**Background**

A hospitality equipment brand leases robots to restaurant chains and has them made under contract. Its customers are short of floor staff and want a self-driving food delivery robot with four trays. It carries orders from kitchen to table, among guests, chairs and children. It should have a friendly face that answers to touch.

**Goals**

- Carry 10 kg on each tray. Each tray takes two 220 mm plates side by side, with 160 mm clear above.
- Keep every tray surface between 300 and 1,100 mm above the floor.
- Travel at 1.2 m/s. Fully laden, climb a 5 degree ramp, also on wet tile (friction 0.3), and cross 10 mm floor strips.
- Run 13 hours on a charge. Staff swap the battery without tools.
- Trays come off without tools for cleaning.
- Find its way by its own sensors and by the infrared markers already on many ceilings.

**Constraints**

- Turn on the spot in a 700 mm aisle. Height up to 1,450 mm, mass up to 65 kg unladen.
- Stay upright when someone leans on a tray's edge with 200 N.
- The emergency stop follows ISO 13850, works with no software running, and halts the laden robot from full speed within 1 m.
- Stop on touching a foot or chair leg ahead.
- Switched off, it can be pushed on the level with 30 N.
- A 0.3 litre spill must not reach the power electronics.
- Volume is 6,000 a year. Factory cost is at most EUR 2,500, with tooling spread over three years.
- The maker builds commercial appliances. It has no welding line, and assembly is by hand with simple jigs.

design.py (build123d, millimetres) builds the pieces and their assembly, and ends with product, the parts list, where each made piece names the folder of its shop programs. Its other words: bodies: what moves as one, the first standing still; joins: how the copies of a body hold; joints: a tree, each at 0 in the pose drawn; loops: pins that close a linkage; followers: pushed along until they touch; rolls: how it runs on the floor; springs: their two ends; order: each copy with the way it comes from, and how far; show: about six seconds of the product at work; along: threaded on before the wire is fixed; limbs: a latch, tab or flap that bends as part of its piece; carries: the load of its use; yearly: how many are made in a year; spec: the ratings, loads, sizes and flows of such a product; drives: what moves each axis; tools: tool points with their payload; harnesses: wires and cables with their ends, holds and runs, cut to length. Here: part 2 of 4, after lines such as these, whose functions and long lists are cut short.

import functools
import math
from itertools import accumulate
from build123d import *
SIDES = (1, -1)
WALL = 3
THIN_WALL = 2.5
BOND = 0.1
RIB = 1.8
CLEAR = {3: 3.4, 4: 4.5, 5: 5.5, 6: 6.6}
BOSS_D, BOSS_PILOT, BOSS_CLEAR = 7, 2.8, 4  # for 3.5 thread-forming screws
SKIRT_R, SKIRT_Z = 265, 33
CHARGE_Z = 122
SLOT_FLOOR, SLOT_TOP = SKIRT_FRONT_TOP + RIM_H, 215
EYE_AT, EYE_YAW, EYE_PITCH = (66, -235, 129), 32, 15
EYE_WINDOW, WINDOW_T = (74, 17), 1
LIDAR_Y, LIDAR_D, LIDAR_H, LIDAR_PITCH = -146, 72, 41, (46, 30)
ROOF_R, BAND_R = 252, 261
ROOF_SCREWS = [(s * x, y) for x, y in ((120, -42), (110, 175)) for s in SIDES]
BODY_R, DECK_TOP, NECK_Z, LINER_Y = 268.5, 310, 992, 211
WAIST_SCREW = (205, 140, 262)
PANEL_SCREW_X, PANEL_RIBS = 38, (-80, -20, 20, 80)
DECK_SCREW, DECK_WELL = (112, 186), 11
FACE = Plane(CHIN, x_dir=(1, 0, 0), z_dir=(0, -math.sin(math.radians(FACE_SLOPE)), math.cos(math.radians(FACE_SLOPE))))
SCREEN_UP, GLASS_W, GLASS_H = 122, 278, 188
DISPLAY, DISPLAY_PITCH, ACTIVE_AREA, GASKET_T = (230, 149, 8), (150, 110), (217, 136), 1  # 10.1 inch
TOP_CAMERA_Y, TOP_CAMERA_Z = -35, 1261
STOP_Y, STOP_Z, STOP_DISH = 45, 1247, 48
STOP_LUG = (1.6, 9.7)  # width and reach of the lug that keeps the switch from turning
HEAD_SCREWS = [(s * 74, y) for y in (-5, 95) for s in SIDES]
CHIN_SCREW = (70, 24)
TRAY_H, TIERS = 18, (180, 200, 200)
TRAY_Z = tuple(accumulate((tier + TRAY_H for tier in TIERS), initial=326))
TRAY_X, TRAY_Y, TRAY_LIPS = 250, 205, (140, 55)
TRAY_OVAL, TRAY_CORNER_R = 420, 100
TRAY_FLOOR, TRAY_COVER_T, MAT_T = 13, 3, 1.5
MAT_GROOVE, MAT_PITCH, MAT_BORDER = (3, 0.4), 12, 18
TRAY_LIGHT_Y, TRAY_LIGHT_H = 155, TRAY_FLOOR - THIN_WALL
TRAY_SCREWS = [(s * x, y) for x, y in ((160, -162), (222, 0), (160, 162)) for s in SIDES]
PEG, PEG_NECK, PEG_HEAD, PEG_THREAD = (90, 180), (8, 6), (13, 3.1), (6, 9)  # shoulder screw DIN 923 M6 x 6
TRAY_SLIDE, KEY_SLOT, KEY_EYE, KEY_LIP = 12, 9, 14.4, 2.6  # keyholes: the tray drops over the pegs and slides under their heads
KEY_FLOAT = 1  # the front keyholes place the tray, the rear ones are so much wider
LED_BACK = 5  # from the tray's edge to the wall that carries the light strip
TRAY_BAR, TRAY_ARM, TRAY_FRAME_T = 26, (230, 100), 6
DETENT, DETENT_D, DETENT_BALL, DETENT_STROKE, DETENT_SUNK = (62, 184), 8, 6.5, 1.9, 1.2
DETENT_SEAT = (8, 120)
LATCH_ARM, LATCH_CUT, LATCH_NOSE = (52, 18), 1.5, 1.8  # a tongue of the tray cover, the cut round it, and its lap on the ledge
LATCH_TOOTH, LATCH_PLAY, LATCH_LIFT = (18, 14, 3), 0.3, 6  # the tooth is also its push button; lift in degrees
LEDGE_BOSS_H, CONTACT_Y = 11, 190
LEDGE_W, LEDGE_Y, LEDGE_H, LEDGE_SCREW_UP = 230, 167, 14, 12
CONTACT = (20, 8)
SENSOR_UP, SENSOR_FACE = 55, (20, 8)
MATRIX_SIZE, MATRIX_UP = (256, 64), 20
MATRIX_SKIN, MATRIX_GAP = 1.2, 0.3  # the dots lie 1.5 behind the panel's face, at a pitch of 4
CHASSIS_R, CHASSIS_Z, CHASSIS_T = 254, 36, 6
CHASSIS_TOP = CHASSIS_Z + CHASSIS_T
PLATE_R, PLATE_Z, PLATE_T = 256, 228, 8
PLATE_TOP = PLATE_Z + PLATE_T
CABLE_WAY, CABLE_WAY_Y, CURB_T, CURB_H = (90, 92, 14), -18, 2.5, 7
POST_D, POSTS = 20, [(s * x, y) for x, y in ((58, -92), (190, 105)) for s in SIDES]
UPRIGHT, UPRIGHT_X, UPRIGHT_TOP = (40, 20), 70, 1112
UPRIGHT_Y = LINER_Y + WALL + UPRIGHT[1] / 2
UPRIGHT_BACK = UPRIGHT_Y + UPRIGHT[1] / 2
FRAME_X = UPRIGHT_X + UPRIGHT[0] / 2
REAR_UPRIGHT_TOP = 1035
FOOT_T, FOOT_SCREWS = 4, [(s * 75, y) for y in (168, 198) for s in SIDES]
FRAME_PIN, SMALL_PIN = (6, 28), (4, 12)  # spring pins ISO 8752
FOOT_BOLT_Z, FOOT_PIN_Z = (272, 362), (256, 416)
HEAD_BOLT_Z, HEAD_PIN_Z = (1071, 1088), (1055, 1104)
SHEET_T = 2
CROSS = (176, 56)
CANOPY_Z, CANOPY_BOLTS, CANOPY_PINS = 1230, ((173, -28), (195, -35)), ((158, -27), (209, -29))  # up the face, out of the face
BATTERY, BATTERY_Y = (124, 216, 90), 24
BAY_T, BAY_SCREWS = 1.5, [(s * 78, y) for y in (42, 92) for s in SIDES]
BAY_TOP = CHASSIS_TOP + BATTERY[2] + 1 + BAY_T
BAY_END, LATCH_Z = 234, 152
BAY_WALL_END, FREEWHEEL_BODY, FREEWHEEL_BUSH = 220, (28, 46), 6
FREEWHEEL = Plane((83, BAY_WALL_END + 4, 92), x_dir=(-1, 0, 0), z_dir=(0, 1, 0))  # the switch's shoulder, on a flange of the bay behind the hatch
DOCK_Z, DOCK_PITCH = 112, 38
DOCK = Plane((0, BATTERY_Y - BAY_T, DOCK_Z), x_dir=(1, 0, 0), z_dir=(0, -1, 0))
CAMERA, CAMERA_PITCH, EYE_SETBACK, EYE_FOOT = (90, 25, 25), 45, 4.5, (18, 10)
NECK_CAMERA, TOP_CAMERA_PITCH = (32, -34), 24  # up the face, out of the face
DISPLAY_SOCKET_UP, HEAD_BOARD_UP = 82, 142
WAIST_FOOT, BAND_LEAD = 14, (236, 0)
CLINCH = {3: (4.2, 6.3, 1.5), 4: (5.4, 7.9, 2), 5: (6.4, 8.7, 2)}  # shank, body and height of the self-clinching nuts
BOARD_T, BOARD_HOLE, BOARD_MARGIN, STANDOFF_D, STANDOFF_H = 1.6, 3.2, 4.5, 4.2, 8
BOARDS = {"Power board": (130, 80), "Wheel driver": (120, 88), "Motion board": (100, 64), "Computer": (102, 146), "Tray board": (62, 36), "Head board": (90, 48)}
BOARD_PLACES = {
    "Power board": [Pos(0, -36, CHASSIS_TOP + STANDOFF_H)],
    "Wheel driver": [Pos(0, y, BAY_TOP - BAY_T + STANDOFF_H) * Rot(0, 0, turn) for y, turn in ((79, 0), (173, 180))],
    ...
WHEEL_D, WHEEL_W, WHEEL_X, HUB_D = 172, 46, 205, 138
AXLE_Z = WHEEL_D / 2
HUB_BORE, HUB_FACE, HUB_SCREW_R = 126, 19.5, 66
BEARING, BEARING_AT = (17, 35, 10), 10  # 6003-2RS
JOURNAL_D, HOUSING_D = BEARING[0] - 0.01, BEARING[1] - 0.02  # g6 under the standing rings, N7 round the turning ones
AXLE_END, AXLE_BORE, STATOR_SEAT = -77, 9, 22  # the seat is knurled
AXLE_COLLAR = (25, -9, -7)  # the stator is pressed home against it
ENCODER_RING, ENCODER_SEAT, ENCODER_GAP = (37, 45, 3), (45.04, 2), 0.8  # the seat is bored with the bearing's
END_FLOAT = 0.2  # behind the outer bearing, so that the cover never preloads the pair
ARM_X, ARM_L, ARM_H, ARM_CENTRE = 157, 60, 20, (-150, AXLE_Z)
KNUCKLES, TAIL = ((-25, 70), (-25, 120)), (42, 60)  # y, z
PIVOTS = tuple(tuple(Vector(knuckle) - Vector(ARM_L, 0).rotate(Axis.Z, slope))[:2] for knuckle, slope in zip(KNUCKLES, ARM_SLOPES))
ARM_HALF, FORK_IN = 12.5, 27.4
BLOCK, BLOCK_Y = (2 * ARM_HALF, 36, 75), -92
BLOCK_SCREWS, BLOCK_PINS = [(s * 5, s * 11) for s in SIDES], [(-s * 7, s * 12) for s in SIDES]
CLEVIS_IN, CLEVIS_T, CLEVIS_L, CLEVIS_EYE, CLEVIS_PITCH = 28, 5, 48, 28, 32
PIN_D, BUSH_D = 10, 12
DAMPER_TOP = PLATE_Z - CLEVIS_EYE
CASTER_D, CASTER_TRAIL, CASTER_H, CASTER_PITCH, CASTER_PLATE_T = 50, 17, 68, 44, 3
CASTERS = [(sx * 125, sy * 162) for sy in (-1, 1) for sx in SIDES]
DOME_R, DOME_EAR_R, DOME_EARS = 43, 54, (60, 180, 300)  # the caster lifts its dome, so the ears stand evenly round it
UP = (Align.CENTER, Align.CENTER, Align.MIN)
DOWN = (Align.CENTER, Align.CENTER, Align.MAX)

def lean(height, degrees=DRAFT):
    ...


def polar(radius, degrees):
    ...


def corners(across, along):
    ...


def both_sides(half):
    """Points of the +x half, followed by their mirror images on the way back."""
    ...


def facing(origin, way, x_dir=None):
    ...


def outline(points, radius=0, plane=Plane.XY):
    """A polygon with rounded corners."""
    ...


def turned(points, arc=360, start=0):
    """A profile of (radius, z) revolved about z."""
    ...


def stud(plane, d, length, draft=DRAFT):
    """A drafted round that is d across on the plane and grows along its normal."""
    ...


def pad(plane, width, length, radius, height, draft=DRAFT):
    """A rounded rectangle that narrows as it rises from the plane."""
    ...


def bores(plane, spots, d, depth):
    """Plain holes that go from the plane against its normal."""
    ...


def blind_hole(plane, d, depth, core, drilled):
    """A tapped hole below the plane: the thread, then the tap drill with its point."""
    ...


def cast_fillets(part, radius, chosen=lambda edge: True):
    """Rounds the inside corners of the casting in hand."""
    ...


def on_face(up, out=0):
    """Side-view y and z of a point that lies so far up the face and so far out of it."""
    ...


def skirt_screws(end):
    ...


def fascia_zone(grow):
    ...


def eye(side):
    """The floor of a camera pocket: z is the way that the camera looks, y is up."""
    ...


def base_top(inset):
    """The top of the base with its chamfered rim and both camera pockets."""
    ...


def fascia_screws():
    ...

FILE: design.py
def make_camera_fascia():
    with BuildPart() as tabs:
        for seat in fascia_screws():
            x, y, z = seat.origin
            add(pad(facing((x, y - 40, z - WALL / 2), (0, 1, 0)), 14, WALL + 0.7, 0, 46, 0.5))
            with BuildSketch(seat):
                with Locations((0, 8)):
                    SlotCenterToCenter(16, BOSS_CLEAR, rotation=90)
            extrude(amount=5, both=True, mode=Mode.SUBTRACT)
    with BuildPart() as room:
        add(base_top(WALL))
        add(tabs.part, mode=Mode.SUBTRACT)
    with BuildPart() as part:
        add(base_top(0))
        add(room.part, mode=Mode.SUBTRACT)
        add(fascia_zone(0), mode=Mode.INTERSECT)
        for side in SIDES:
            for back in (-5, 5):
                with BuildSketch(Plane(eye(side).origin + (0, back, 0), eye(side).x_dir, eye(side).z_dir)):
                    SlotOverall(*(size - back / 20 for size in EYE_WINDOW))
            loft(ruled=True, mode=Mode.SUBTRACT)
    return part.part


def make_camera_window():
    with BuildPart() as part:
        with BuildSketch():
            SlotOverall(EYE_WINDOW[0] + 10, EYE_WINDOW[1] + 7)
        extrude(amount=-WINDOW_T)
    return part.part


LIDAR_SCREWS = [(x, LIDAR_Y + y) for x, y in corners(*LIDAR_PITCH)]


def make_slot_roof():
    top = Plane.XY.offset(SLOT_TOP + WALL)
    with BuildPart() as part:
        with BuildSketch(Plane.XY.offset(SLOT_TOP)):
            Circle(ROOF_R)
            with Locations((0, CABLE_WAY_Y)):
                RectangleRounded(*CABLE_WAY, mode=Mode.SUBTRACT)
            with Locations(*[(s * ARM_X, TAIL[0]) for s in SIDES]):
                RectangleRounded(CLEVIS_IN + 2 * CLEVIS_T + 8, CLEVIS_L + 8, 5, mode=Mode.SUBTRACT)
            with Locations((0, LIDAR_Y), *POSTS):
                Circle(POST_D / 2 + 1, mode=Mode.SUBTRACT)
        extrude(amount=WALL)
        add(turned([(230, SLOT_TOP + 1), (230 + RIB, SLOT_TOP + 1), (229.8 + RIB, PLATE_Z), (230.2, PLATE_Z)]))
        for x, y in ROOF_SCREWS + LIDAR_SCREWS:
            sleeve = facing((x, y, PLATE_Z), (0, 0, -1))
            add(stud(sleeve, 9, PLATE_Z - top.origin.Z))
            add(stud(sleeve, CLEAR[4] + 0.3, PLATE_Z - SLOT_TOP, -0.6), mode=Mode.SUBTRACT)
    return part.part


BAND_IN = ROOF_R - 4


def make_light_band():
    low = SLOT_TOP + WALL + BOND
    with BuildPart() as part:
        add(turned([(BAND_IN, low), (BAND_R, low), (BAND_R - 0.1, low + THIN_WALL), (BAND_IN + 2.7, low + THIN_WALL), (BAND_IN + 2.5, PLATE_Z - 0.2),
                    (BAND_IN + 0.2, PLATE_Z - 0.2)], 89.8, -44.9))
    return part.part


# ---------------------------------------------------------------- trays

def tray_plan(inset, z):
    with BuildSketch(Plane.XY.offset(z)) as sketch:
        Rectangle(600, 2 * (TRAY_Y - inset))
        with BuildLine():
            Spline(*[((TRAY_X - inset) * x, (TRAY_OVAL - inset) * y) for y, x in (polar(1, angle) for angle in range(0, 360, 6))], periodic=True)
        make_face(mode=Mode.INTERSECT)
        fillet(sketch.vertices(), TRAY_CORNER_R - inset)
    return sketch.sketch


def tray_slab(inset0, z0, inset1, z1):
    with BuildPart() as part:
        loft([tray_plan(inset0, z0), tray_plan(inset1, z1)], ruled=True)
    return part.part


def light_zone(grow):
    with BuildPart() as part:
        add(pad(Plane((TRAY_X, 0, -1)), 100, 2 * (TRAY_LIGHT_Y + grow), 0, TRAY_LIGHT_H + 1 + grow, 3))
    return part.part


def make_tray():
    lip, under = TRAY_H + 10, TRAY_FLOOR - THIN_WALL
    with BuildPart() as dips:  # the rim is low between the lips at the sides and at the pillars
        for z, more in ((TRAY_H, 0), (lip + 1, 5)):
            with BuildSketch(Plane.XY.offset(z)):
                with Locations((TRAY_LIPS[0] - more, TRAY_LIPS[1] - more)):
                    Rectangle(150, 200, align=(Align.MIN, Align.MIN))
        loft(ruled=True)
        mirror(about=Plane.YZ)
        mirror(about=Plane.XZ)
    with BuildPart() as light_walls:  # the strips are stuck on these and shine outward
        add(tray_slab(LED_BACK + 0.1, TRAY_COVER_T, LED_BACK, under + 0.5))
        add(tray_slab(LED_BACK + 1.4, TRAY_COVER_T - 1, LED_BACK + 1.6, under + 1), mode=Mode.SUBTRACT)
        run_out = both_sides([(TRAY_LIGHT_Y - 4, TRAY_COVER_T - 1), (TRAY_LIGHT_Y + 40, TRAY_FLOOR)])  # beside the full rim, so that it leaves no notch
        extrude(outline(run_out, plane=Plane.YZ), TRAY_X, both=True, mode=Mode.INTERSECT)
    with BuildPart() as part:
        add(tray_slab(0, 0, lean(lip), lip))
        add([tray_slab(3.6, TRAY_FLOOR, 3.2, lip + 1), tray_slab(THIN_WALL, -1, THIN_WALL + 0.3, under)], mode=Mode.SUBTRACT)
        add([dips.part, light_zone(0), light_zone(0).rotate(Axis.Z, 180)], mode=Mode.SUBTRACT)
        add(light_walls.part)
        hang = lambda x, y: facing((x, y, under + 0.5), (0, 0, -1))
        rib_h = under - TRAY_COVER_T + 0.5
        for y, less in ((20, 0), (60, 0), (TRAY_ARM[1] + TRAY_BAR / 2 + 1.2, 5)):  # ribs that locate the frame
            add([pad(hang(x, s * y), long - less, 1.5, 0, rib_h) for s in SIDES for x, long in ((0, 153), (161.5, 116), (-161.5, 116))])
        add([pad(hang(s * PEG[0], 0), 1.5, 320, 0, rib_h - TRAY_FRAME_T) for s in SIDES])  # low ribs that lie on the frame
        add([pad(hang(x, y), 116, 1.5, 0, rib_h - TRAY_FRAME_T) for x, y in corners(336, 2 * TRAY_ARM[1])])
        add([stud(Plane((x, y, 4.5)), 6, under - 4) for x, y in TRAY_SCREWS])
        add([stud(Plane((x, y, 4.5)), 2.3, 6.8, -0.5) for x, y in TRAY_SCREWS], mode=Mode.SUBTRACT)
    return part.part


PEGS = corners(2 * PEG[0], 2 * PEG[1])
KEY_END = -TRAY_SLIDE - PEG_HEAD[0] / 2  # stops the peg's head over the eye


LATCH_FACE, LATCH_Y = -LEDGE_W / 2 - LATCH_PLAY, -PEG[1] - 4
LATCH_TIP = LATCH_FACE + LATCH_NOSE
LATCH_ROOT = LATCH_TIP - LATCH_ARM[0]


def make_tray_cover():
    """With the tray home, the latch's square tooth drops behind the end of the front ledge. A finger lifts it, and only then does the tray slide."""
    length, width, high = LATCH_TOOTH
    tooth = facing((LATCH_FACE - length / 2, LATCH_Y, 0), (0, 0, -1))
    with BuildSketch() as cut:
        with Locations((LATCH_ROOT, LATCH_Y)):
            Rectangle(LATCH_ARM[0] + LATCH_CUT, LATCH_ARM[1] + 2 * LATCH_CUT, align=(Align.MIN, Align.CENTER))
            Rectangle(*LATCH_ARM, align=(Align.MIN, Align.CENTER), mode=Mode.SUBTRACT)
        fillet(cut.vertices(), 0.7)
    with BuildPart() as part:
        add(tray_slab(THIN_WALL + 0.5, 0, THIN_WALL + 0.6, TRAY_COVER_T))
        add([stud(Plane((x, y, 1)), 12, 3.5, -8) for x, y in TRAY_SCREWS])
        add([stud(Plane((x, y, 0)), 7.5, 2.7, -5) for x, y in TRAY_SCREWS], mode=Mode.SUBTRACT)
        add(pad(tooth, length, width, 1.5, high, 0.6))
        add(pad(tooth.offset(-TRAY_COVER_T), length - 2 * WALL, width - 2 * THIN_WALL, 1, high), mode=Mode.SUBTRACT)
        with BuildSketch():
            add(cut.sketch)
            with Locations(*TRAY_SCREWS):
                Circle(1.65)
            with Locations(*[(x - TRAY_SLIDE / 2 - 1, y) for x, y in PEGS]):
                SlotOverall(TRAY_SLIDE + PEG_HEAD[0], KEY_EYE + KEY_FLOAT + 0.6)
            with Locations((0, CONTACT_Y)):
                RectangleRounded(CONTACT[0] + 0.3, CONTACT[1] + 0.3, 2)
        extrude(amount=5, mode=Mode.SUBTRACT)
        with Locations(facing((-DETENT[0], -DETENT[1], 0), (0, 0, -1))):
            CounterSinkHole(1, DETENT_SEAT[0] / 2, TRAY_COVER_T, DETENT_SEAT[1])
    return part.part


def make_tray_frame():
    (tip, arm_y), root = TRAY_ARM, PEG[0] + TRAY_BAR / 2
    with BuildPart() as part:
        with BuildSketch() as plan:
            with GridLocations(2 * PEG[0], 0, 2, 1):
                Rectangle(TRAY_BAR, 2 * PEG[1])
            with GridLocations(0, 2 * arm_y, 1, 2):
                Polygon(*both_sides([(root, -TRAY_BAR / 2), (tip, -5), (tip, 5), (root, TRAY_BAR / 2)]), align=None)
            with Locations(*PEGS):
                Rectangle(45, 22)
            fillet(plan.vertices(), 3)
        extrude(amount=TRAY_FRAME_T, taper=2)
        for x, y in PEGS:
            for z, start, end, wide in ((0, KEY_END, KEY_END + KEY_EYE, KEY_EYE), (0, -TRAY_SLIDE, PEG_NECK[0] / 2, KEY_SLOT), (KEY_LIP, KEY_END - 0.3, KEY_EYE / 2, KEY_EYE + 0.6)):
                add(pad(Plane((x + (start + end) / 2, y, z)), end - start, wide + KEY_FLOAT * (y > 0), wide / 2 - 1, TRAY_FRAME_T, -2), mode=Mode.SUBTRACT)
    return part.part


def make_tray_light_guide():
    with BuildPart() as part:
        add(tray_slab(0, 0, 0.2, TRAY_LIGHT_H))
        add(tray_slab(THIN_WALL + 0.4, -1, THIN_WALL + 0.2, TRAY_LIGHT_H + 1), mode=Mode.SUBTRACT)
        add(light_zone(-BOND), mode=Mode.INTERSECT)
    return part.part


def make_tray_led_strip():
    with BuildPart() as part:
        add(tray_slab(LED_BACK - 1.6, 3.5, LED_BACK - 1.6, 8.5))
        add(tray_slab(LED_BACK + 0.05, 2, LED_BACK - 0.05, 9), mode=Mode.SUBTRACT)
        add(light_zone(-1), mode=Mode.INTERSECT)
    return part.part


def make_tray_mat():
    with BuildPart() as part:
        extrude(tray_plan(5, 0), MAT_T, dir=(0, 0, 1))
        with BuildSketch(Plane.XY.offset(MAT_T)):  # grooves, so that a wet dish does not float
            with GridLocations(0, MAT_PITCH, 1, 2 * ((TRAY_Y - MAT_BORDER) // MAT_PITCH) + 1):
                Rectangle(2 * TRAY_X, MAT_GROOVE[0])
            add(tray_plan(MAT_BORDER, 0), mode=Mode.INTERSECT)
        extrude(amount=MAT_GROOVE[1], dir=(0, 0, -1), mode=Mode.SUBTRACT)
    return part.part


LEDGE_UPSTAND = 4.5
LEDGE_SCREWS = [facing((s * UPRIGHT_X, LINER_Y - LEDGE_UPSTAND, LEDGE_SCREW_UP), (0, -1, 0)) for s in SIDES]


def ledge_casting():
    """Drawn at the rear pillar, with the tray's seat at z = 0."""
    deep, middle = LINER_Y - LEDGE_Y, (LINER_Y + LEDGE_Y) / 2
    with BuildPart() as part:
        add(pad(Plane((0, middle, -LEDGE_H)), LEDGE_W, deep, 6, LEDGE_H + 22, 0.6))
        add(pad(facing((0, LINER_Y - LEDGE_UPSTAND - 30, 23), (0, 0, -1)), 300, 60, 0, 23), mode=Mode.SUBTRACT)
        for x, wide in ((0, 84), (78, 66), (-78, 66)):
            add(pad(Plane((x, middle, -LEDGE_H)), wide, deep - 6, 3.5, LEDGE_H - WALL, 2), mode=Mode.SUBTRACT)
        cast_fillets(part, 1)
        add([stud(Plane((*spot, -LEDGE_BOSS_H)), 13, LEDGE_BOSS_H - 1, 2) for spot in (*PEGS[:2], DETENT)])
        add([stud(Plane((*spot, -LEDGE_BOSS_H)), 4.6, LEDGE_BOSS_H, -2) for spot in (*PEGS[:2], DETENT)], mode=Mode.SUBTRACT)
        add(stud(Plane((*DETENT, -DETENT_SUNK)), 10, DETENT_SUNK, 5), mode=Mode.SUBTRACT)
        add(pad(Plane((0, CONTACT_Y, -WALL)), CONTACT[0] + 0.3, CONTACT[1] + 0.3, 2, WALL), mode=Mode.SUBTRACT)
        add(pad(Plane((0, LINER_Y - 2, -LEDGE_H)), 14, 10, 0, LEDGE_H - 4, 3), mode=Mode.SUBTRACT)
    return part.part


def make_tray_ledge():
    with BuildPart() as part:
        add(ledge_casting())
        with Locations(*[seat.offset(0.4) for seat in LEDGE_SCREWS]):
            CounterSinkHole(CLEAR[5] / 2, 6, 8, 90)
        add([bores(Plane.XY, PEGS[:2], PEG_THREAD[0], LEDGE_H), bores(Plane.XY, [DETENT], DETENT_D, LEDGE_H)], mode=Mode.SUBTRACT)
    return part.part


# ---------------------------------------------------------------- frame

def bent(plane, points, thickness, start, end):
    """Sheet whose middle runs through the points, bent at an inner radius of one thickness, from start to end along the plane's normal."""
    with BuildPart() as part:
        with BuildSketch(plane.offset(start)):
            with BuildLine() as middle:
                FilletPolyline(*points, radius=1.5 * thickness)
            trace(middle.edges(), thickness)
        extrude(amount=end - start, dir=plane.z_dir)
    return part.part


ALONG_Y = Plane((0, 0, 0), x_dir=(-1, 0, 0), z_dir=(0, 1, 0))
DOME_PLACES = [Pos(x, y, CHASSIS_TOP) * Rot(0, 0, math.degrees(math.atan2(y, x))) for x, y in CASTERS]
EYE_PLACES = [Pos(s * EYE_AT[0], EYE_AT[1], 0) * Rot(0, 0, s * EYE_YAW) for s in SIDES]
DOME_SCREWS = [tuple((place * Pos(*polar(DOME_EAR_R, a))).position)[:2] for place in DOME_PLACES for a in DOME_EARS]
EYE_SCREWS = [tuple((place * Pos(s * EYE_FOOT[0], EYE_FOOT[1])).position)[:2] for place in EYE_PLACES for s in SIDES]
WAIST_FEET = corners(2 * WAIST_SCREW[0], 2 * (WAIST_SCREW[1] - WAIST_FOOT))
CLEVIS_SCREWS = [(s * ARM_X, TAIL[0] + k * CLEVIS_PITCH / 2) for s in SIDES for k in SIDES]


def under_blocks(spots):
    return [(s * ARM_X + x, BLOCK_Y + y) for s in SIDES for x, y in spots]


def board_holes(board):
    length, width = BOARDS[board]
    return corners(length - 2 * BOARD_MARGIN, width - 2 * BOARD_MARGIN) if width > 40 else [(s * (length / 2 - BOARD_MARGIN), 0) for s in SIDES]


def board_feet(board):
    return [place * Pos(x, y) for place in BOARD_PLACES[board] for x, y in board_holes(board)]


def in_plan(places):
    return [tuple(place.position)[:2] for place in places]


CHASSIS_TAPS = {3: in_plan(board_feet("Power board")), 4: skirt_screws(1) + skirt_screws(-1) + EYE_SCREWS + BAY_SCREWS, 5: DOME_SCREWS}
PLATE_TAPS = {3: in_plan(board_feet("Motion board") + board_feet("Computer")), 4: ROOF_SCREWS + WAIST_FEET + corners(2 * DECK_SCREW[0], 2 * DECK_SCREW[1]),
              6: [(x, s * y) for s in SIDES for x, y in FOOT_SCREWS]}


def pierce(holes):
    """Takes round holes, as (diameter, places), out of the sketch in hand."""
    for d, spots in holes:
        with Locations(*spots):
            Circle(d / 2, mode=Mode.SUBTRACT)


def make_chassis_plate():
    with BuildSketch() as windows:
        with Locations((WHEEL_X + 1, 0)):
            Rectangle(WHEEL_W + 10, WHEEL_D + 3)
        with Locations((ARM_X - 4, 4)):
            Rectangle(70, 116)  # with its three pins drawn, a wheel comes out downward with its carrier
        fillet(windows.vertices(), 9)
        mirror(about=Plane.YZ)
    with BuildPart() as part:
        with BuildSketch():
            Circle(CHASSIS_R)
            add(windows.sketch, mode=Mode.SUBTRACT)
            pierce([(2 * DOME_R, CASTERS), (CLEAR[6], POSTS + under_blocks(BLOCK_SCREWS)), (SMALL_PIN[0], under_blocks(BLOCK_PINS)), *CHASSIS_TAPS.items()])
        extrude(amount=CHASSIS_T)
    return part.part


def cable_way(grow):
    return CABLE_WAY[0] + 2 * grow, CABLE_WAY[1] + 2 * grow, CABLE_WAY[2] + grow


def make_cable_curb():
    """Lines the cable way in the deck plate, and keeps water on the plate from reaching the power board below."""
    with BuildPart() as part:
        for grow, low, high in ((CURB_T, 1 - PLATE_T, CURB_H), (CURB_T + 3, 0, 2)):
            with BuildSketch(Plane.XY.offset(low)):
                RectangleRounded(*cable_way(grow))
                RectangleRounded(*CABLE_WAY, mode=Mode.SUBTRACT)
            extrude(amount=high - low)
    return part.part


def make_deck_plate():
    with BuildPart() as part:
        with BuildSketch():
            Circle(PLATE_R)
            with Locations((0, CABLE_WAY_Y)):
                RectangleRounded(*cable_way(CURB_T), mode=Mode.SUBTRACT)
            pierce([(22, [(0, LIDAR_Y), BAND_LEAD]), (CLEAR[6], POSTS), (CLEAR[5], CLEVIS_SCREWS), (CLEAR[3], LIDAR_SCREWS), *PLATE_TAPS.items()])
        extrude(amount=PLATE_T)
    return part.part


POST_L, POST_THREAD, POST_DRILLED = PLATE_Z - CHASSIS_TOP, 17, 21


def make_post():
    with BuildPart() as part:
        Cylinder(POST_D / 2, POST_L, align=UP)
        chamfer(part.edges().filter_by(GeomType.CIRCLE), 0.8)
        add([blind_hole(end, 6, POST_THREAD, 5, POST_DRILLED) for end in (Plane.XY.offset(POST_L), Plane.XY.reverse())], mode=Mode.SUBTRACT)
    return part.part


def make_pillar_foot():
    x, z = FRAME_X + FOOT_T / 2, PLATE_TOP + FOOT_T / 2
    front, back, top = LINER_Y + WALL + 0.5, UPRIGHT_BACK + 10, FOOT_PIN_Z[1] + 10
    cheek = [(152, PLATE_TOP), (210, PLATE_TOP), (210, PLATE_TOP + 10), (back, PLATE_TOP + 10), (back, top), (front, top), (front, 300), (208, 300), (152, PLATE_TOP + 22)]
    with BuildPart() as part:
        add(bent(ALONG_Y, [(-x, top + 5), (-x, z), (x, z), (x, top + 5)], FOOT_T, 140, back + 5))
        extrude(outline(cheek, plane=Plane.YZ), 100, both=True, mode=Mode.INTERSECT)
        with BuildSketch(Plane.XY.offset(PLATE_TOP)):
            with Locations((0, 152)):
                RectangleRounded(72, 40, 8)
            with Locations(*FOOT_SCREWS):
                Circle(CLEAR[6] / 2)
        extrude(amount=FOOT_T, mode=Mode.SUBTRACT)
        for d, heights in ((CLEAR[6], FOOT_BOLT_Z), (FRAME_PIN[0], FOOT_PIN_Z)):
            add(bores(Plane.YZ.offset(100), [(UPRIGHT_Y, z) for z in heights], d, 200), mode=Mode.SUBTRACT)
    return part.part


UPRIGHT_VOID, UPRIGHT_WEB = (12, 14), 10
UPRIGHT_TAP_Z = [z + up for z in TRAY_Z for up in (LEDGE_SCREW_UP, SENSOR_UP)]


def upright_section():
    with BuildSketch() as sketch:
        RectangleRounded(*UPRIGHT, 1)
        with GridLocations(UPRIGHT_WEB + UPRIGHT_VOID[0], 0, 2, 1):
            RectangleRounded(*UPRIGHT_VOID, 2, mode=Mode.SUBTRACT)
    return sketch.sketch


def upright(top, bolts, pins):
    side = Plane.YZ.offset(UPRIGHT[0] / 2)
    with BuildPart() as part:
        extrude(upright_section().moved(Pos(0, 0, PLATE_TOP)), top - PLATE_TOP)
        add(bores(Plane.XZ.offset(UPRIGHT[1] / 2), [(0, z) for z in UPRIGHT_TAP_Z], 5, UPRIGHT[1]), mode=Mode.SUBTRACT)
        add([bores(side, [(0, z) for z in bolts], d, depth) for d, depth in ((CLEAR[6], 6), (6, 28))], mode=Mode.SUBTRACT)
        add(bores(side, [(0, z) for z in pins], *FRAME_PIN), mode=Mode.SUBTRACT)
    return part.part


def make_front_upright():
    return upright(UPRIGHT_TOP, FOOT_BOLT_Z + HEAD_BOLT_Z, FOOT_PIN_Z + HEAD_PIN_Z)


def make_rear_upright():
    return upright(REAR_UPRIGHT_TOP, FOOT_BOLT_Z, FOOT_PIN_Z)


def make_cross_member():
    with BuildPart() as part:
        with BuildSketch():
            RectangleRounded(*CROSS, 4)
            pierce([(d, [(x, 0), (-x, 0)]) for d, x in ((CLEAR[5], UPRIGHT_X), (CLEAR[4], PANEL_SCREW_X))] + [(STANDOFF_D, board_holes("Tray board"))])
            with GridLocations(12, 0, 2, 1):
                SlotOverall(10, 4, rotation=90, mode=Mode.SUBTRACT)  # the bar between these takes a cable tie
        extrude(amount=SHEET_T)
    return part.part


def make_waist_bracket():
    high = WAIST_SCREW[2] - PLATE_TOP
    with BuildPart() as part:
        add(bent(Plane.YZ, [(-WAIST_FOOT - 9, SHEET_T / 2), (-SHEET_T / 2, SHEET_T / 2), (-SHEET_T / 2, high + 9)], SHEET_T, -10, 10))
        add([bores(Plane.XY.offset(SHEET_T), [(0, -WAIST_FOOT)], CLEAR[4], SHEET_T), bores(ALONG_Y, [(0, high)], CLEAR[4], SHEET_T)], mode=Mode.SUBTRACT)
    return part.part


def make_camera_bracket():
    back = Plane((0, 0, EYE_AT[2]), x_dir=(1, 0, 0), z_dir=(0, *polar(1, 180 - EYE_PITCH))).offset(-EYE_SETBACK - CAMERA[2])
    top, knee = (tuple(back.from_local_coords((0, up, -SHEET_T / 2)))[1:] for up in (13, -22))
    low = CHASSIS_TOP + SHEET_T / 2
    with BuildPart() as part:
        add(bent(Plane.YZ, [top, knee, (knee[0], low), (EYE_FOOT[1] - 8, low)], SHEET_T, -30, 30))
        with BuildSketch(back):
            RectangleRounded(20, 14, 3)
            with GridLocations(CAMERA_PITCH, 0, 2, 1):
                Circle(CLEAR[3] / 2)
        extrude(amount=-SHEET_T, mode=Mode.SUBTRACT)
        add(bores(Plane.XY.offset(low + 1), [(s * EYE_FOOT[0], EYE_FOOT[1]) for s in SIDES], CLEAR[4], SHEET_T), mode=Mode.SUBTRACT)
    return part.part


def make_battery_bay():
    x, top, low = BATTERY[0] / 2 + 1 + BAY_T / 2, BAY_TOP - BAY_T / 2, CHASSIS_TOP + BAY_T / 2
    front, back, switch = BATTERY_Y - BAY_T / 2, BAY_END - BAY_T / 2, FREEWHEEL.origin
    with BuildPart() as part:
        add(bent(ALONG_Y, both_sides([(88, low), (x, low), (x, top)]), BAY_T, BATTERY_Y + 8, BAY_WALL_END))
        with Locations((0, 104, CHASSIS_TOP)):
            Box(200, 200, 8, align=(Align.CENTER, Align.MIN, Align.MIN), mode=Mode.SUBTRACT)  # room for the caster domes
        add(bent(Plane.YZ, [(front, DOCK_Z - 14), (front, top), (back, top), (back, LATCH_Z + 12)], BAY_T, -48, 48))
        add(bent(Plane.XY, [(x, BAY_WALL_END - 5), (x, switch.Y + BAY_T / 2), (switch.X + 16, switch.Y + BAY_T / 2)], BAY_T, switch.Z - 16, switch.Z + 16))
        with BuildSketch(FREEWHEEL):  # 16 mm panel hole with its keyway, IEC 60947-5-1
            Circle(8.1)
            Rectangle(STOP_LUG[0] + 0.2, STOP_LUG[1] + 0.2, align=(Align.CENTER, Align.MIN))
        extrude(amount=BAY_T, mode=Mode.SUBTRACT)
        with BuildSketch(DOCK):
            RectangleRounded(26.4, 12.4, 2)
            with GridLocations(DOCK_PITCH, 0, 2, 1):
                Circle(CLINCH[3][0] / 2)
        extrude(amount=-BAY_T, mode=Mode.SUBTRACT)
        add(bores(ALONG_Y.offset(BAY_END), [(0, LATCH_Z)], CLINCH[5][0], BAY_T), mode=Mode.SUBTRACT)
        add(bores(Plane.XY.offset(CHASSIS_TOP + BAY_T), BAY_SCREWS, CLEAR[4], BAY_T), mode=Mode.SUBTRACT)
        add(bores(Plane.XY.offset(BAY_TOP), in_plan(board_feet("Wheel driver")), STANDOFF_D, BAY_T), mode=Mode.SUBTRACT)
    return part.part


def make_face_plate():
    """Drawn in the face's own plane: it carries display, head board and neck camera, and is pinned and bolted to the front uprights."""
    x, z, tab = FRAME_X + SHEET_T / 2, -DISPLAY[2] - SHEET_T / 2, NECK_CAMERA[0] + SHEET_T / 2
    cheek = [(28, 0), (28, -69), (50, -69), (110, -46), (216, -46), (216, 0)]
    bolts, pins = ([tuple(FACE.to_local_coords(Vector(0, -UPRIGHT_Y, high)))[1:] for high in heights] for heights in (HEAD_BOLT_Z, HEAD_PIN_Z))
    front = Plane.XY.offset(-DISPLAY[2])
    with BuildPart() as part:
        add(bent(ALONG_Y, [(-x, -75), (-x, z), (x, z), (x, -75)], SHEET_T, 20, 220))
        extrude(outline(cheek, plane=Plane.YZ), 100, both=True, mode=Mode.INTERSECT)
        with BuildSketch(front):
            with Locations(*[(s * CHIN_SCREW[0], CHIN_SCREW[1] + 3) for s in SIDES]):
                RectangleRounded(22, 24, 4)
        extrude(amount=-SHEET_T)
        with BuildSketch(front):
            with Locations((0, 28)):
                RectangleRounded(78, 24, 1.4)  # relief beside the camera's tab
            with Locations((0, DISPLAY_SOCKET_UP)):
                RectangleRounded(40, 24, 5)
            with Locations(*[(dx, SCREEN_UP + up) for dx, up in corners(*DISPLAY_PITCH)]):
                Circle(CLEAR[3] / 2)
            with Locations(*[(dx, HEAD_BOARD_UP + up) for dx, up in board_holes("Head board")]):
                Circle(STANDOFF_D / 2)
            with Locations(*[(s * CHIN_SCREW[0], CHIN_SCREW[1]) for s in SIDES]):
                Circle(CLINCH[4][0] / 2)
        extrude(amount=-SHEET_T, mode=Mode.SUBTRACT)
        add(bent(Plane.YZ, [(46, z), (tab, z), (tab, NECK_CAMERA[1] - 14)], SHEET_T, -36, 36))
        with BuildSketch(facing((0, *NECK_CAMERA), (0, 1, 0))):
            RectangleRounded(20, 14, 3)
            with GridLocations(CAMERA_PITCH, 0, 2, 1):
                Circle(CLEAR[3] / 2)
        extrude(amount=SHEET_T, mode=Mode.SUBTRACT)
        for d, spots in ((CLEAR[6], bolts), (FRAME_PIN[0], pins), (CLINCH[5][0], CANOPY_BOLTS), (SMALL_PIN[0], CANOPY_PINS)):
            add(bores(Plane.YZ.offset(100), spots, d, 200), mode=Mode.SUBTRACT)
    return part.part


def make_canopy_plate():
    x, z = FRAME_X + 1.5 * SHEET_T, CANOPY_Z - SHEET_T / 2
    cheek = [(112, CANOPY_Z), (112, 1212), (-45, 1212), (-100, 1196), (-170, 1156), (-187, 1170), (-140, 1220), (-132, 1220), (-132, CANOPY_Z)]
    with BuildPart() as part:
        add(bent(ALONG_Y, [(-x, 1150), (-x, z), (x, z), (x, 1150)], SHEET_T, -190, 120))
        extrude(outline(cheek, plane=Plane.YZ), 100, both=True, mode=Mode.INTERSECT)
        with BuildSketch(Plane.XY.offset(CANOPY_Z)):
            with Locations((0, -94)):
                RectangleRounded(120, 56, 10)  # cable way
            with Locations((0, STOP_Y)):
                Circle(12)
            with Locations(*HEAD_SCREWS):
                Circle(CLEAR[4] / 2)
            with Locations(*[(s * TOP_CAMERA_PITCH / 2, TOP_CAMERA_Y) for s in SIDES]):
                Circle(CLEAR[3] / 2)
        extrude(amount=-SHEET_T, mode=Mode.SUBTRACT)
        for d, spots in ((CLEAR[5], CANOPY_BOLTS), (SMALL_PIN[0], CANOPY_PINS)):
            add(bores(Plane.YZ.offset(100), [on_face(*spot) for spot in spots], d, 200), mode=Mode.SUBTRACT)
    return part.part

# ---------------------------------------------------------------- suspension and casters

def make_clevis():
    x, z = (CLEVIS_IN + CLEVIS_T) / 2, CLEVIS_T / 2
    with BuildPart() as part:
        add(bent(ALONG_Y, [(-x, 45), (-x, z), (x, z), (x, 45)], CLEVIS_T, -30, 30))
        extrude(outline(both_sides([(CLEVIS_L / 2, -8), (CLEVIS_L / 2, 20), (9, CLEVIS_EYE + 12)]), 5, Plane.YZ), 30, both=True, mode=Mode.INTERSECT)
        add(bores(Plane.YZ.offset(30), [(0, CLEVIS_EYE)], PIN_D, 60), mode=Mode.SUBTRACT)
        add(bores(Plane.XY.offset(CLEVIS_T), [(0, s * CLEVIS_PITCH / 2) for s in SIDES], 5, CLEVIS_T), mode=Mode.SUBTRACT)
    return part.part


def bore_across(y, z, d):
    """A reamed bore with both mouths chamfered, through the carrier or block in hand."""
    return Plane.YZ * Pos(y, z) * turned([(0, -ARM_HALF), (d / 2 + 0.5, -ARM_HALF), (d / 2, 0.5 - ARM_HALF), (d / 2, ARM_HALF - 0.5), (d / 2 + 0.5, ARM_HALF), (0, ARM_HALF)])


BLOCK_THREAD, BLOCK_DRILLED, BLOCK_PIN_DEPTH = 16, 18, 8
BLOCK_EYES = [(y - BLOCK_Y, z - CHASSIS_TOP) for y, z in PIVOTS]


def make_pivot_block():
    pin = SMALL_PIN[0]
    with BuildPart() as part:
        Box(*BLOCK, align=UP)
        add([bore_across(y, z, BUSH_D) for y, z in BLOCK_EYES], mode=Mode.SUBTRACT)
        add([blind_hole(facing((*spot, 0), (0, 0, -1)), 6, BLOCK_THREAD, 5, BLOCK_DRILLED) for spot in BLOCK_SCREWS], mode=Mode.SUBTRACT)
        with Locations(*BLOCK_PINS):
            add(turned([(0, 0), (pin / 2, 0), (pin / 2, BLOCK_PIN_DEPTH), (0, BLOCK_PIN_DEPTH + 0.3 * pin)]), mode=Mode.SUBTRACT)
    return part.part


ARM_W = CLEVIS_IN + 2 * CLEVIS_T


def arm_casting():
    """A fork at each end."""
    with BuildPart() as part:
        with BuildSketch():
            Rectangle(ARM_W, ARM_L + ARM_H + 2)
            with GridLocations(0, ARM_L, 1, 2):
                RectangleRounded(FORK_IN, 30, 2, mode=Mode.SUBTRACT)
        extrude(amount=ARM_H / 2 + 1, taper=1.5)
        with BuildSketch(Plane.YZ):
            with Locations((0, -0.5)):  # leaves draft at the parting
                SlotCenterToCenter(ARM_L, ARM_H + 1)
        extrude(amount=ARM_W, both=True, mode=Mode.INTERSECT)
        add(pad(Plane.XY.offset(2), 29, 22, 3, ARM_H / 2, -3), mode=Mode.SUBTRACT)
        cast_fillets(part, 1, lambda edge: abs(edge.center().Z - 2) < 0.01)
        mirror(about=Plane.XY)
    return part.part


def make_swing_arm():
    with BuildPart() as part:
        add(arm_casting())
        add(bores(Plane.YZ.offset(ARM_W), [(s * ARM_L / 2, 0) for s in SIDES], PIN_D, 2 * ARM_W), mode=Mode.SUBTRACT)
    return part.part


CARRIER_BOSSES = (((0, AXLE_Z), BEARING[0], 28), *((eye, BUSH_D, 21) for eye in (*KNUCKLES, TAIL)))  # place, bore, outside
GATE_PAD = (8, 4, 0, 4)  # on the upper knuckle


def carrier_casting():
    with BuildSketch() as shape:
        Polygon(KNUCKLES[0], TAIL, (0, AXLE_Z), (-14, AXLE_Z + 6), KNUCKLES[1], align=None)
        offset(amount=9)
        fillet(shape.vertices().sort_by_distance((-6, AXLE_Z + 13))[0], 4)
    with BuildSketch() as pocket:
        add(shape.sketch)
        offset(amount=-4)
    with BuildPart() as part:
        extrude(Plane.YZ * shape.sketch, 9, dir=(1, 0, 0), taper=2)
        extrude(Plane.YZ.offset(2.5) * pocket.sketch, 7, dir=(1, 0, 0), taper=-3, mode=Mode.SUBTRACT)
        add(pad(facing((0, KNUCKLES[1][0], KNUCKLES[1][1] + 9), (1, 0, 0)), *GATE_PAD, 1.5))
        for (y, z), bore, outside in CARRIER_BOSSES:
            add(stud(facing((ARM_HALF, y, z), (-1, 0, 0)), outside, ARM_HALF, 1.5))
            add(stud(facing((ARM_HALF, y, z), (-1, 0, 0)), bore - 0.6, ARM_HALF, -2.5), mode=Mode.SUBTRACT)
        cast_fillets(part, 1, lambda edge: abs(edge.center().X - 2.5) < 0.01)
        mirror(about=Plane.YZ)
    return part.part


def make_wheel_carrier():
    with BuildPart() as part:
        add(carrier_casting())
        add([bore_across(y, z, bore) for (y, z), bore, _ in CARRIER_BOSSES], mode=Mode.SUBTRACT)
        add(bores(Plane.XY.offset(AXLE_Z + 16), [(0, 0)], 6, 16), mode=Mode.SUBTRACT)
    return part.part


PIN_GRIP, PIN_TIP, PIN_HEAD, PIN_SHANK, CLIP_GROOVE = ARM_W + 0.7, 2.6, (15, 3), PIN_D - 0.05, (8, 1.05)  # groove for DIN 6799 8


def make_pivot_pin():
    r, groove, end = PIN_SHANK / 2, CLIP_GROOVE[0] / 2, -PIN_GRIP - CLIP_GROOVE[1] - PIN_TIP
    with BuildPart() as part:
        add(turned([(0, PIN_HEAD[1]), (PIN_HEAD[0] / 2 - 0.6, PIN_HEAD[1]), (PIN_HEAD[0] / 2, PIN_HEAD[1] - 0.6), (PIN_HEAD[0] / 2, 0), (r, 0), (r, -PIN_GRIP),
                    (groove, -PIN_GRIP), (groove, end + PIN_TIP), (r, end + PIN_TIP), (r, end + 0.8), (r - 0.8, end), (0, end)]))
    return part.part


def make_flanged_bush():
    with BuildPart() as part:
        add(turned([(PIN_D / 2, 1), (9, 1), (9, 0), (BUSH_D / 2, 0), (BUSH_D / 2, -9.5), (BUSH_D / 2 - 0.3, -10), (PIN_D / 2, -10)]))
    return part.part


DAMPER_L = DAMPER_TOP - TAIL[1]
DAMPER_STROKE = 20  # each way
SPRING_SEATS, SPRING_D, SPRING_WIRE, PISTON_Z = (32, DAMPER_L - 20), 32, 3, 88


def make_damper_rod():
    with BuildPart() as part:
        with BuildSketch(Plane.YZ):
            Circle(9)
            Rectangle(18, SPRING_SEATS[0] - 3, align=(Align.CENTER, Align.MIN))
            Circle(PIN_D / 2, mode=Mode.SUBTRACT)
        extrude(amount=ARM_W / 2, both=True)
        Box(FORK_IN, 20, 2 * (SPRING_SEATS[0] - 3), mode=Mode.SUBTRACT)
        add(turned([(0, SPRING_SEATS[0] - 3), (18, SPRING_SEATS[0] - 3), (18, SPRING_SEATS[0]), (12.5, SPRING_SEATS[0]), (12.5, SPRING_SEATS[0] + 3),
                    (4, SPRING_SEATS[0] + 3), (4, PISTON_Z), (7.9, PISTON_Z), (7.9, PISTON_Z + 8), (0, PISTON_Z + 8)]))
    return part.part


def make_damper_body():
    low, high, seat = PISTON_Z - DAMPER_STROKE, PISTON_Z + 8 + DAMPER_STROKE + 0.2, SPRING_SEATS[1]
    with BuildPart() as part:
        add(turned([(4.05, low - 8), (11, low - 8), (11, seat), (18, seat), (18, seat + 3), (7, seat + 3), (7, DAMPER_L - 5.5), (0, DAMPER_L - 5.5),
                    (0, high), (8, high), (8, low), (4.05, low)]))
        with BuildSketch(Plane.YZ):
            with Locations((0, DAMPER_L)):
                Circle(9.5)
                Circle(PIN_D / 2, mode=Mode.SUBTRACT)
        extrude(amount=CLEVIS_IN / 2 - 0.2, both=True)
    return part.part


def ring(bore, outside, start, end):
    with BuildPart() as part:
        with BuildSketch(Plane.XY.offset(start)):
            Circle(outside / 2)
            Circle(bore / 2, mode=Mode.SUBTRACT)
        extrude(amount=end - start)
    return part.part


def make_suspension_spring():
    return ring(SPRING_D - 2 * SPRING_WIRE, SPRING_D, 0, SPRING_SEATS[1] - SPRING_SEATS[0])  # the room of 8.5 working coils


DOME_H, DOME_T, DOME_BOSS, DOME_EAR_T = CASTER_H - CHASSIS_TOP, 4, 3, 5
CASTER_SCREWS = [polar(CASTER_PITCH / math.sqrt(2), 90 * k) for k in range(4)]


def dome_casting():
    with BuildPart() as part:
        add(stud(Plane.XY, 2 * (DOME_R + WALL), DOME_H + DOME_T, -2))
        fillet(part.edges().sort_by(Axis.Z)[-1], 5)
        for angle in DOME_EARS:
            add(pad(Plane((*polar(DOME_EAR_R - 4, angle), 0), x_dir=polar(1, angle)), 22, 14, 6, DOME_EAR_T, 3))
        cast_fillets(part, 2, lambda edge: edge.center().Z < 2 * DOME_EAR_T)
        add([stud(Plane((x, y, DOME_H + DOME_T)), 11, DOME_BOSS, -8) for x, y in [*CASTER_SCREWS, (0, 0)]])  # the middle one takes the sprue
        cast_fillets(part, 1, lambda edge: edge.is_closed and edge.center().Z > DOME_H)
        room = stud(Plane.XY, 2 * DOME_R, DOME_H, -2)
        add(room.fillet(2, [room.edges().sort_by(Axis.Z)[-1]]), mode=Mode.SUBTRACT)
    return part.part


def make_caster_dome():
    with BuildPart() as part:
        add(dome_casting())
        with Locations(*[polar(DOME_EAR_R, angle) for angle in DOME_EARS]):
            Hole(CLEAR[5] / 2)
        with Locations(*CASTER_SCREWS):
            Hole(2.5)  # M5
    return part.part


def make_caster_plate():
    with BuildPart() as part:
        with BuildSketch():
            RectangleRounded(CASTER_PITCH + 12, CASTER_PITCH + 12, 5, rotation=45)
            pierce([(CLEAR[5], CASTER_SCREWS)])
        extrude(amount=-CASTER_PLATE_T)
        add(turned([(0, -CASTER_PLATE_T), (19, -CASTER_PLATE_T), (17, -6), (5, -6), (5, -12.1), (8, -12.1), (8, -14), (0, -14)]))
    return part.part


def make_caster_fork():
    axle = (CASTER_TRAIL, CASTER_D / 2 - CASTER_H)
    with BuildPart() as part:
        extrude(outline([(-10, -8), (12, -8), (axle[0] + 8, axle[1] - 7), (axle[0] - 7, axle[1] - 7)], 3, Plane.YZ), 14, both=True)
        with Locations((0, 0, -12)):
            Box(23, 80, 60, align=DOWN, mode=Mode.SUBTRACT)
        add(turned([(0, -6.1), (19, -6.1), (19, -12), (0, -12)]))
        Cylinder(5.05, 30, mode=Mode.SUBTRACT)
        add(bores(Plane.YZ.offset(15), [axle], 6, 30))
    return part.part


def make_caster_wheel():
    with BuildPart() as part:
        Cylinder(CASTER_D / 2, 22)
        fillet(part.edges().filter_by(GeomType.CIRCLE), 5)
        add([ring(14, 34, s * 9, s * 12) for s in SIDES], mode=Mode.SUBTRACT)
        Cylinder(6, 22.7)
        Hole(3.05)
    return part.part


# ---------------------------------------------------------------- hub motor: z runs outward along the axle, y is up

def make_tyre():
    half, seat = WHEEL_W / 2, HUB_D / 2 + 0.05
    with BuildPart() as part:
        add(turned([(seat - lean(half + HUB_FACE, 0.6), -half), (WHEEL_D / 2, -half), (WHEEL_D / 2, half), (seat + 0.1, half), (seat, HUB_FACE)]))
        fillet(part.edges().filter_by(GeomType.CIRCLE).sort_by(SortBy.RADIUS)[-2:], 8)
    return part.part


STOCK = 0.5  # left on the castings for turning
MAGNET_HALF, SPIGOT_D, SPIGOT_Z = 13, HUB_BORE - 0.04, HUB_FACE - 3


def hub_casting():
    back, floor, seat, bore = -WHEEL_W / 2, -HUB_FACE, BEARING[1] / 2 - STOCK, HUB_BORE / 2 - STOCK
    pilot, rim = ENCODER_RING[1] / 2 - STOCK, ENCODER_SEAT[1] - BEARING_AT
    with BuildPart() as part:
        add(turned([(13.9, back), (HUB_D / 2 - lean(HUB_FACE - back, 0.6), back), (HUB_D / 2, HUB_FACE + STOCK), (bore, HUB_FACE + STOCK), (bore - 0.6, floor + 1),
                    (bore - 1.6, floor), (25.4, floor), (24.4, floor + 1), (24, rim), (pilot + 0.1, rim), (pilot, STOCK - BEARING_AT), (seat, STOCK - BEARING_AT),
                    (seat - 0.4, floor), (14.1, floor)]))
    return part.part


def make_hub():
    shoulder = -BEARING_AT - BEARING[2]
    with BuildPart() as part:
        add(hub_casting())
        split(bisect_by=Plane.XY.offset(HUB_FACE), keep=Keep.BOTTOM)
        add(turned([(40, -MAGNET_HALF), (HUB_BORE / 2, -MAGNET_HALF), (HUB_BORE / 2, HUB_FACE - 0.4), (HUB_BORE / 2 + 0.4, HUB_FACE), (40, HUB_FACE)]), mode=Mode.SUBTRACT)
        add(turned([(0, shoulder), (HOUSING_D / 2, shoulder), (HOUSING_D / 2, -BEARING_AT - 0.5), (HOUSING_D / 2 + 0.5, -BEARING_AT), (0, -BEARING_AT)]), mode=Mode.SUBTRACT)
        add(bores(Plane.XY, [(0, 0)], ENCODER_SEAT[0], BEARING_AT), mode=Mode.SUBTRACT)
        add([blind_hole(Plane((*spot, HUB_FACE)), 3, 8, 2.5, 10) for spot in HUB_SCREWS], mode=Mode.SUBTRACT)
    return part.part


HUB_SCREWS = [polar(HUB_SCREW_R, 30 + 60 * k) for k in range(6)]
COVER_CROWN = 25


def cover_casting():
    face, seat, spigot, inner = WHEEL_W / 2, BEARING[1] / 2 - STOCK, HUB_BORE / 2 + STOCK, HUB_FACE - STOCK
    with BuildPart() as part:
        add(turned([(0, COVER_CROWN), (16, COVER_CROWN), (22, face), (HUB_D / 2 - 0.1, face), (HUB_D / 2, inner), (spigot, inner), (spigot - 0.2, SPIGOT_Z),
                    (spigot - 3.4, SPIGOT_Z), (spigot - 4, HUB_FACE), (22.4, HUB_FACE), (21.4, HUB_FACE - 1), (21, BEARING_AT), (seat, BEARING_AT),
                    (seat - 0.4, HUB_FACE), (14.5, HUB_FACE), (13.5, 21.5), (0, 21.5)]))
        cast_fillets(part, 0.8, lambda edge: edge.is_closed and not 14 < edge.radius < 20 and edge.radius < spigot - 1)
    return part.part


def make_hub_cover():
    shoulder, spigot = BEARING_AT + BEARING[2] + END_FLOAT, SPIGOT_D / 2
    with BuildPart() as part:
        add(cover_casting())
        add(turned([(spigot - 0.5, SPIGOT_Z), (75, SPIGOT_Z), (75, HUB_FACE), (spigot, HUB_FACE), (spigot, SPIGOT_Z + 0.5)]), mode=Mode.SUBTRACT)
        add(turned([(0, shoulder), (HOUSING_D / 2, shoulder), (HOUSING_D / 2, BEARING_AT + 0.5), (HOUSING_D / 2 + 0.5, BEARING_AT), (0, BEARING_AT)]), mode=Mode.SUBTRACT)
        add(bores(Plane.XY.offset(WHEEL_W / 2), HUB_SCREWS, CLEAR[3], WHEEL_W / 2 - HUB_FACE), mode=Mode.SUBTRACT)
    return part.part


ARM_AT = ARM_X - WHEEL_X
AXLE_THREAD, AXLE_RELIEF, AXLE_FLAT, AXLE_BORE_END = 16, (13.8, -60, -57), (7.5, 12), -11  # M16 x 1.5; the axle is hollow, so its nut gets 35 N m and no more
AXLE_PRESS, AXLE_PLAY = 0.04, 0.04  # in the stator and in the wheel carrier
LEAD_HOLE, LEAD_HOLE_D = facing((0, 0, -12), (0, 1, 1)), 8


def make_axle():
    r, tip, thread, (neck, neck_from, neck_to) = JOURNAL_D / 2, BEARING_AT + BEARING[2], AXLE_THREAD / 2, AXLE_RELIEF
    seat, shank, bore = (STATOR_SEAT + AXLE_PRESS) / 2, (BEARING[0] - AXLE_PLAY) / 2, AXLE_BORE / 2
    collar, behind, face = AXLE_COLLAR
    with BuildPart() as part:
        add(turned([(0, tip), (r - 0.5, tip), (r, tip - 0.5), (r, BEARING_AT), (seat - 0.5, BEARING_AT), (seat, BEARING_AT - 0.5),
                    (seat, face), (collar / 2, face), (collar / 2, behind), (seat, behind), (seat, -BEARING_AT), (r, -BEARING_AT),
                    (r, -tip - 1), (shank, -tip - 2), (shank, neck_to + 0.5), (r - 0.5, neck_to), (neck / 2, neck_to), (neck / 2, neck_from), (thread, neck_from),
                    (thread, AXLE_END + 1), (thread - 1, AXLE_END), (bore + 0.5, AXLE_END), (bore, AXLE_END + 0.5), (bore, AXLE_BORE_END), (0, AXLE_BORE_END + 2.7)]))
        add(bores(LEAD_HOLE.offset(24), [(0, 0)], LEAD_HOLE_D, 24), mode=Mode.SUBTRACT)
        with Locations((0, AXLE_FLAT[0], ARM_AT)):
            Box(20, 5, AXLE_FLAT[1], align=(Align.CENTER, Align.MIN, Align.CENTER), mode=Mode.SUBTRACT)
    return part.part


SPACER_L, SPACER_BORE = -ARM_AT - ARM_HALF - BEARING_AT - BEARING[2], BEARING[0] + 0.2


def make_axle_spacer():
    return ring(SPACER_BORE, STATOR_SEAT, 0, SPACER_L)


def bearing_ring(bore, outside):
    with BuildPart() as part:
        add(ring(bore, outside, 0, BEARING[2]))
        chamfer(part.edges().filter_by(GeomType.CIRCLE), 0.3)
    return part.part


def make_bearing_inner_ring():
    return bearing_ring(BEARING[0], 22.8)


def make_bearing_outer_ring():
    return bearing_ring(23, BEARING[1])


STATOR_WEB, ENCODER_Y = 6, -22
ENCODER_PEGS = [(s * 5, ENCODER_Y) for s in SIDES]


def make_stator():  # 27 wound teeth on a carrier
    with BuildPart() as part:
        with BuildSketch():
            with PolarLocations(46, 27):
                Rectangle(20, 4)
            with PolarLocations(55.3, 27):
                Rectangle(2, 10.5)
            Circle(39)
            Circle(33, mode=Mode.SUBTRACT)
        extrude(amount=MAGNET_HALF - 1, both=True)
        with PolarLocations(47, 27):
            Box(13, 8.6, 2 * MAGNET_HALF + 5)
        add([ring(STATOR_SEAT, 28, AXLE_COLLAR[2], 9), ring(26, 68, STATOR_WEB, 9)])
        add(bores(Plane.XY.offset(9), ENCODER_PEGS, 2.55, 3), mode=Mode.SUBTRACT)
        with Locations((0, 12, STATOR_WEB)):
            Box(LEAD_HOLE_D + 1, 10, 20, align=DOWN, mode=Mode.SUBTRACT)
    return part.part


def make_rotor():  # 30 magnets in a steel ring
    with BuildPart() as part:
        add(ring(HUB_BORE - 7, HUB_BORE - 0.1, -MAGNET_HALF, MAGNET_HALF))
        chamfer(part.edges().filter_by(GeomType.CIRCLE).sort_by(SortBy.RADIUS)[-2:], 0.5)
        with PolarLocations(58.5, 30):
            Box(3, 10.5, 2 * MAGNET_HALF - 2)
    return part.part


def make_encoder_ring():
    return ring(*ENCODER_RING[:2], -BEARING_AT, ENCODER_RING[2] - BEARING_AT)


def make_encoder_head():
    with BuildPart() as part:
        with Locations((0, ENCODER_Y, STATOR_WEB)):
            Box(16, 12, STATOR_WEB + BEARING_AT - ENCODER_RING[2] - ENCODER_GAP, align=DOWN)
        add(bores(Plane.XY.offset(STATOR_WEB + 2.5), ENCODER_PEGS, 2.5, 2.5))
    return part.part


# ---------------------------------------------------------------- circuit boards

def bare_board(board):
    with BuildPart() as part:
        with BuildSketch():
            Rectangle(*BOARDS[board])
            pierce([(BOARD_HOLE, board_holes(board))])
        extrude(amount=BOARD_T)
    return part.part


def make_power_board():
    return bare_board("Power board")


def make_wheel_driver():
    return bare_board("Wheel driver")


def make_motion_board():
    return bare_board("Motion board")


def make_tray_board():
    return bare_board("Tray board")


def make_head_board():
    return bare_board("Head board")


# ---------------------------------------------------------------- bought units

# Sockets of the computer, from its middle: USB along its +x edge, wire-to-board headers near its +y edge and its -y edge
USB_PORTS = {"neck camera": -36, "top camera": -16, "right camera": 4, "left camera": 24}
HEADERS = {"12 V": (34, 46), "motion": (26, 64), "lidar": (6, -64), "speakers": (26, -64), "panel": (36, -50)}
USB_UP, HEADER_UP = BOARD_T + 4, BOARD_T + 7


def make_computer():
    with BuildPart() as part:
        add(bare_board("Computer"))
        with Locations((0, 0, BOARD_T)):
            Box(42, 60, 5, align=UP)
            with GridLocations(5, 0, 9, 1):
                Box(1.5, 60, 22, align=UP)
        with Locations(*[(BOARDS["Computer"][0] / 2 - 7, y, BOARD_T) for y in USB_PORTS.values()]):
            Box(14, 14, 8, align=UP)
        with Locations(*[(x, y, BOARD_T) for x, y in HEADERS.values()]):
            Box(12, 6, HEADER_UP - BOARD_T, align=UP)
        with Locations((*HEADERS["panel"], BOARD_T)):
            Box(23, 6, HEADER_UP - BOARD_T, align=UP)
    return part.part


def make_battery():
    back = BATTERY_Y + BATTERY[1]
    with BuildPart() as part:
        with BuildSketch(ALONG_Y.offset(BATTERY_Y + 0.5)):
            with Locations((0, CHASSIS_TOP)):
                RectangleRounded(BATTERY[0], BATTERY[2], 5, align=(Align.CENTER, Align.MIN))
        extrude(amount=BATTERY[1] - 0.5)
        chamfer(part.edges().group_by(Axis.Y)[0], 2)
        with BuildSketch(ALONG_Y.offset(BAY_END)):  # lug for the thumb screw
            with Locations((0, LATCH_Z - 10)):
                RectangleRounded(30, 38, 5)
            pierce([(CLEAR[5], [(0, LATCH_Z)])])
        extrude(amount=5)
        add(bores(ALONG_Y.offset(SKIRT_R - 2), [(0, CHARGE_Z)], 12, SKIRT_R - back))  # charging socket
        add(bores(ALONG_Y.offset(SKIRT_R), [(0, CHARGE_Z)], 8, 14), mode=Mode.SUBTRACT)
        with Locations((0, back, 80)):  # grip
            Box(80, 24, 24, mode=Mode.SUBTRACT)
        add(pad(DOCK.reverse(), 52, 13, 2, 13, 0), mode=Mode.SUBTRACT)
    return part.part


def make_battery_dock():
    with BuildPart() as part:
        with BuildSketch():
            RectangleRounded(DOCK_PITCH + 10, 18, 3)
            pierce([(CLEAR[3], [(s * DOCK_PITCH / 2, 0) for s in SIDES])])
        extrude(amount=3)
        with BuildSketch(Plane.XY.offset(6)):
            RectangleRounded(26, 12, 2)
        extrude(amount=-19)
    return part.part


def make_thumb_screw():
    with BuildPart() as part:
        add(turned([(0, -10), (2, -10), (2.5, -9.5), (2.5, 0), (5, 0), (5, 7.5), (10, 7.5), (10, 11.5), (0, 11.5)]))
    return part.part


def make_lidar():
    r = LIDAR_D / 2
    with BuildPart() as part:
        add(turned([(0, 0), (r, 0), (r, -11), (r - 1, -12), (r - 3, 3 - LIDAR_H), (r - 6, -LIDAR_H), (0, -LIDAR_H)]))
        add(bores(Plane.XY, corners(*LIDAR_PITCH), 3, 7), mode=Mode.SUBTRACT)
    return part.part


def make_depth_camera():
    """Its back lies on z = 0."""
    with BuildPart() as part:
        with BuildSketch():
            SlotOverall(*CAMERA[:2])
        extrude(amount=CAMERA[2])
        add(bores(Plane.XY.offset(CAMERA[2]), [(x, 0) for x in (-27, -9, 9, 27)], 10, 1.5), mode=Mode.SUBTRACT)
        add(bores(Plane.XY.reverse(), [(s * CAMERA_PITCH / 2, 0) for s in SIDES], 3, 6), mode=Mode.SUBTRACT)
    return part.part


def make_top_camera():
    with BuildPart() as part:
        Box(34, 34, 16, align=UP)
        add(turned([(0, 16), (7, 16), (7, 22), (10, 23), (10, 28), (6, 28), (0, 29)]))
        add(bores(Plane.XY.reverse(), [(s * TOP_CAMERA_PITCH / 2, 0) for s in SIDES], 3, 6), mode=Mode.SUBTRACT)
    return part.part


def make_display():
    with BuildPart() as part:
        Box(*DISPLAY, align=UP)
        add(bores(Plane.XY.reverse(), corners(*DISPLAY_PITCH), 3, 6), mode=Mode.SUBTRACT)
    return part.part


MATRIX_SOCKET = (-22, -44, -5)


def make_dot_matrix():  # bowed to lie close behind the rear panel
    radius, back = BODY_R - MATRIX_SKIN - MATRIX_GAP, UPRIGHT_BACK + SHEET_T
    with BuildPart() as part:
        with BuildSketch(Plane.XZ.offset(MATRIX_UP)):
            with Locations((0, -back)):
                Circle(radius)
                Circle(radius - 4, mode=Mode.SUBTRACT)
            Rectangle(2 * radius * math.sin(MATRIX_SIZE[0] / 2 / radius), 80, mode=Mode.INTERSECT)
            with GridLocations(2 * PANEL_SCREW_X, 0, 2, 1):
                Rectangle(12, 26, align=(Align.CENTER, Align.MIN))
        extrude(amount=MATRIX_SIZE[1] / 2, both=True)
        with Locations(MATRIX_SOCKET[:2]):
            Box(16, 12, 8, align=(Align.MAX, Align.CENTER, Align.MAX))
        add(bores(Plane.XY.offset(10), [(s * PANEL_SCREW_X, 0) for s in SIDES], 4, 10), mode=Mode.SUBTRACT)
    return part.part


STOP_STROKE, POWER_STROKE = 3, 2


def make_stop_switch():
    with BuildPart() as part:
        add(turned([(0, -26), (7.5, -26), (7.5, -10), (8, -10), (8, 0), (11, 0), (11, 2), (5.05, 2), (5.05, -6 - STOP_STROKE), (0, -6 - STOP_STROKE)]))
        with Locations((0, STOP_LUG[1])):
            Box(STOP_LUG[0], 2, 2, align=(Align.CENTER, Align.MAX, Align.MAX))
    return part.part
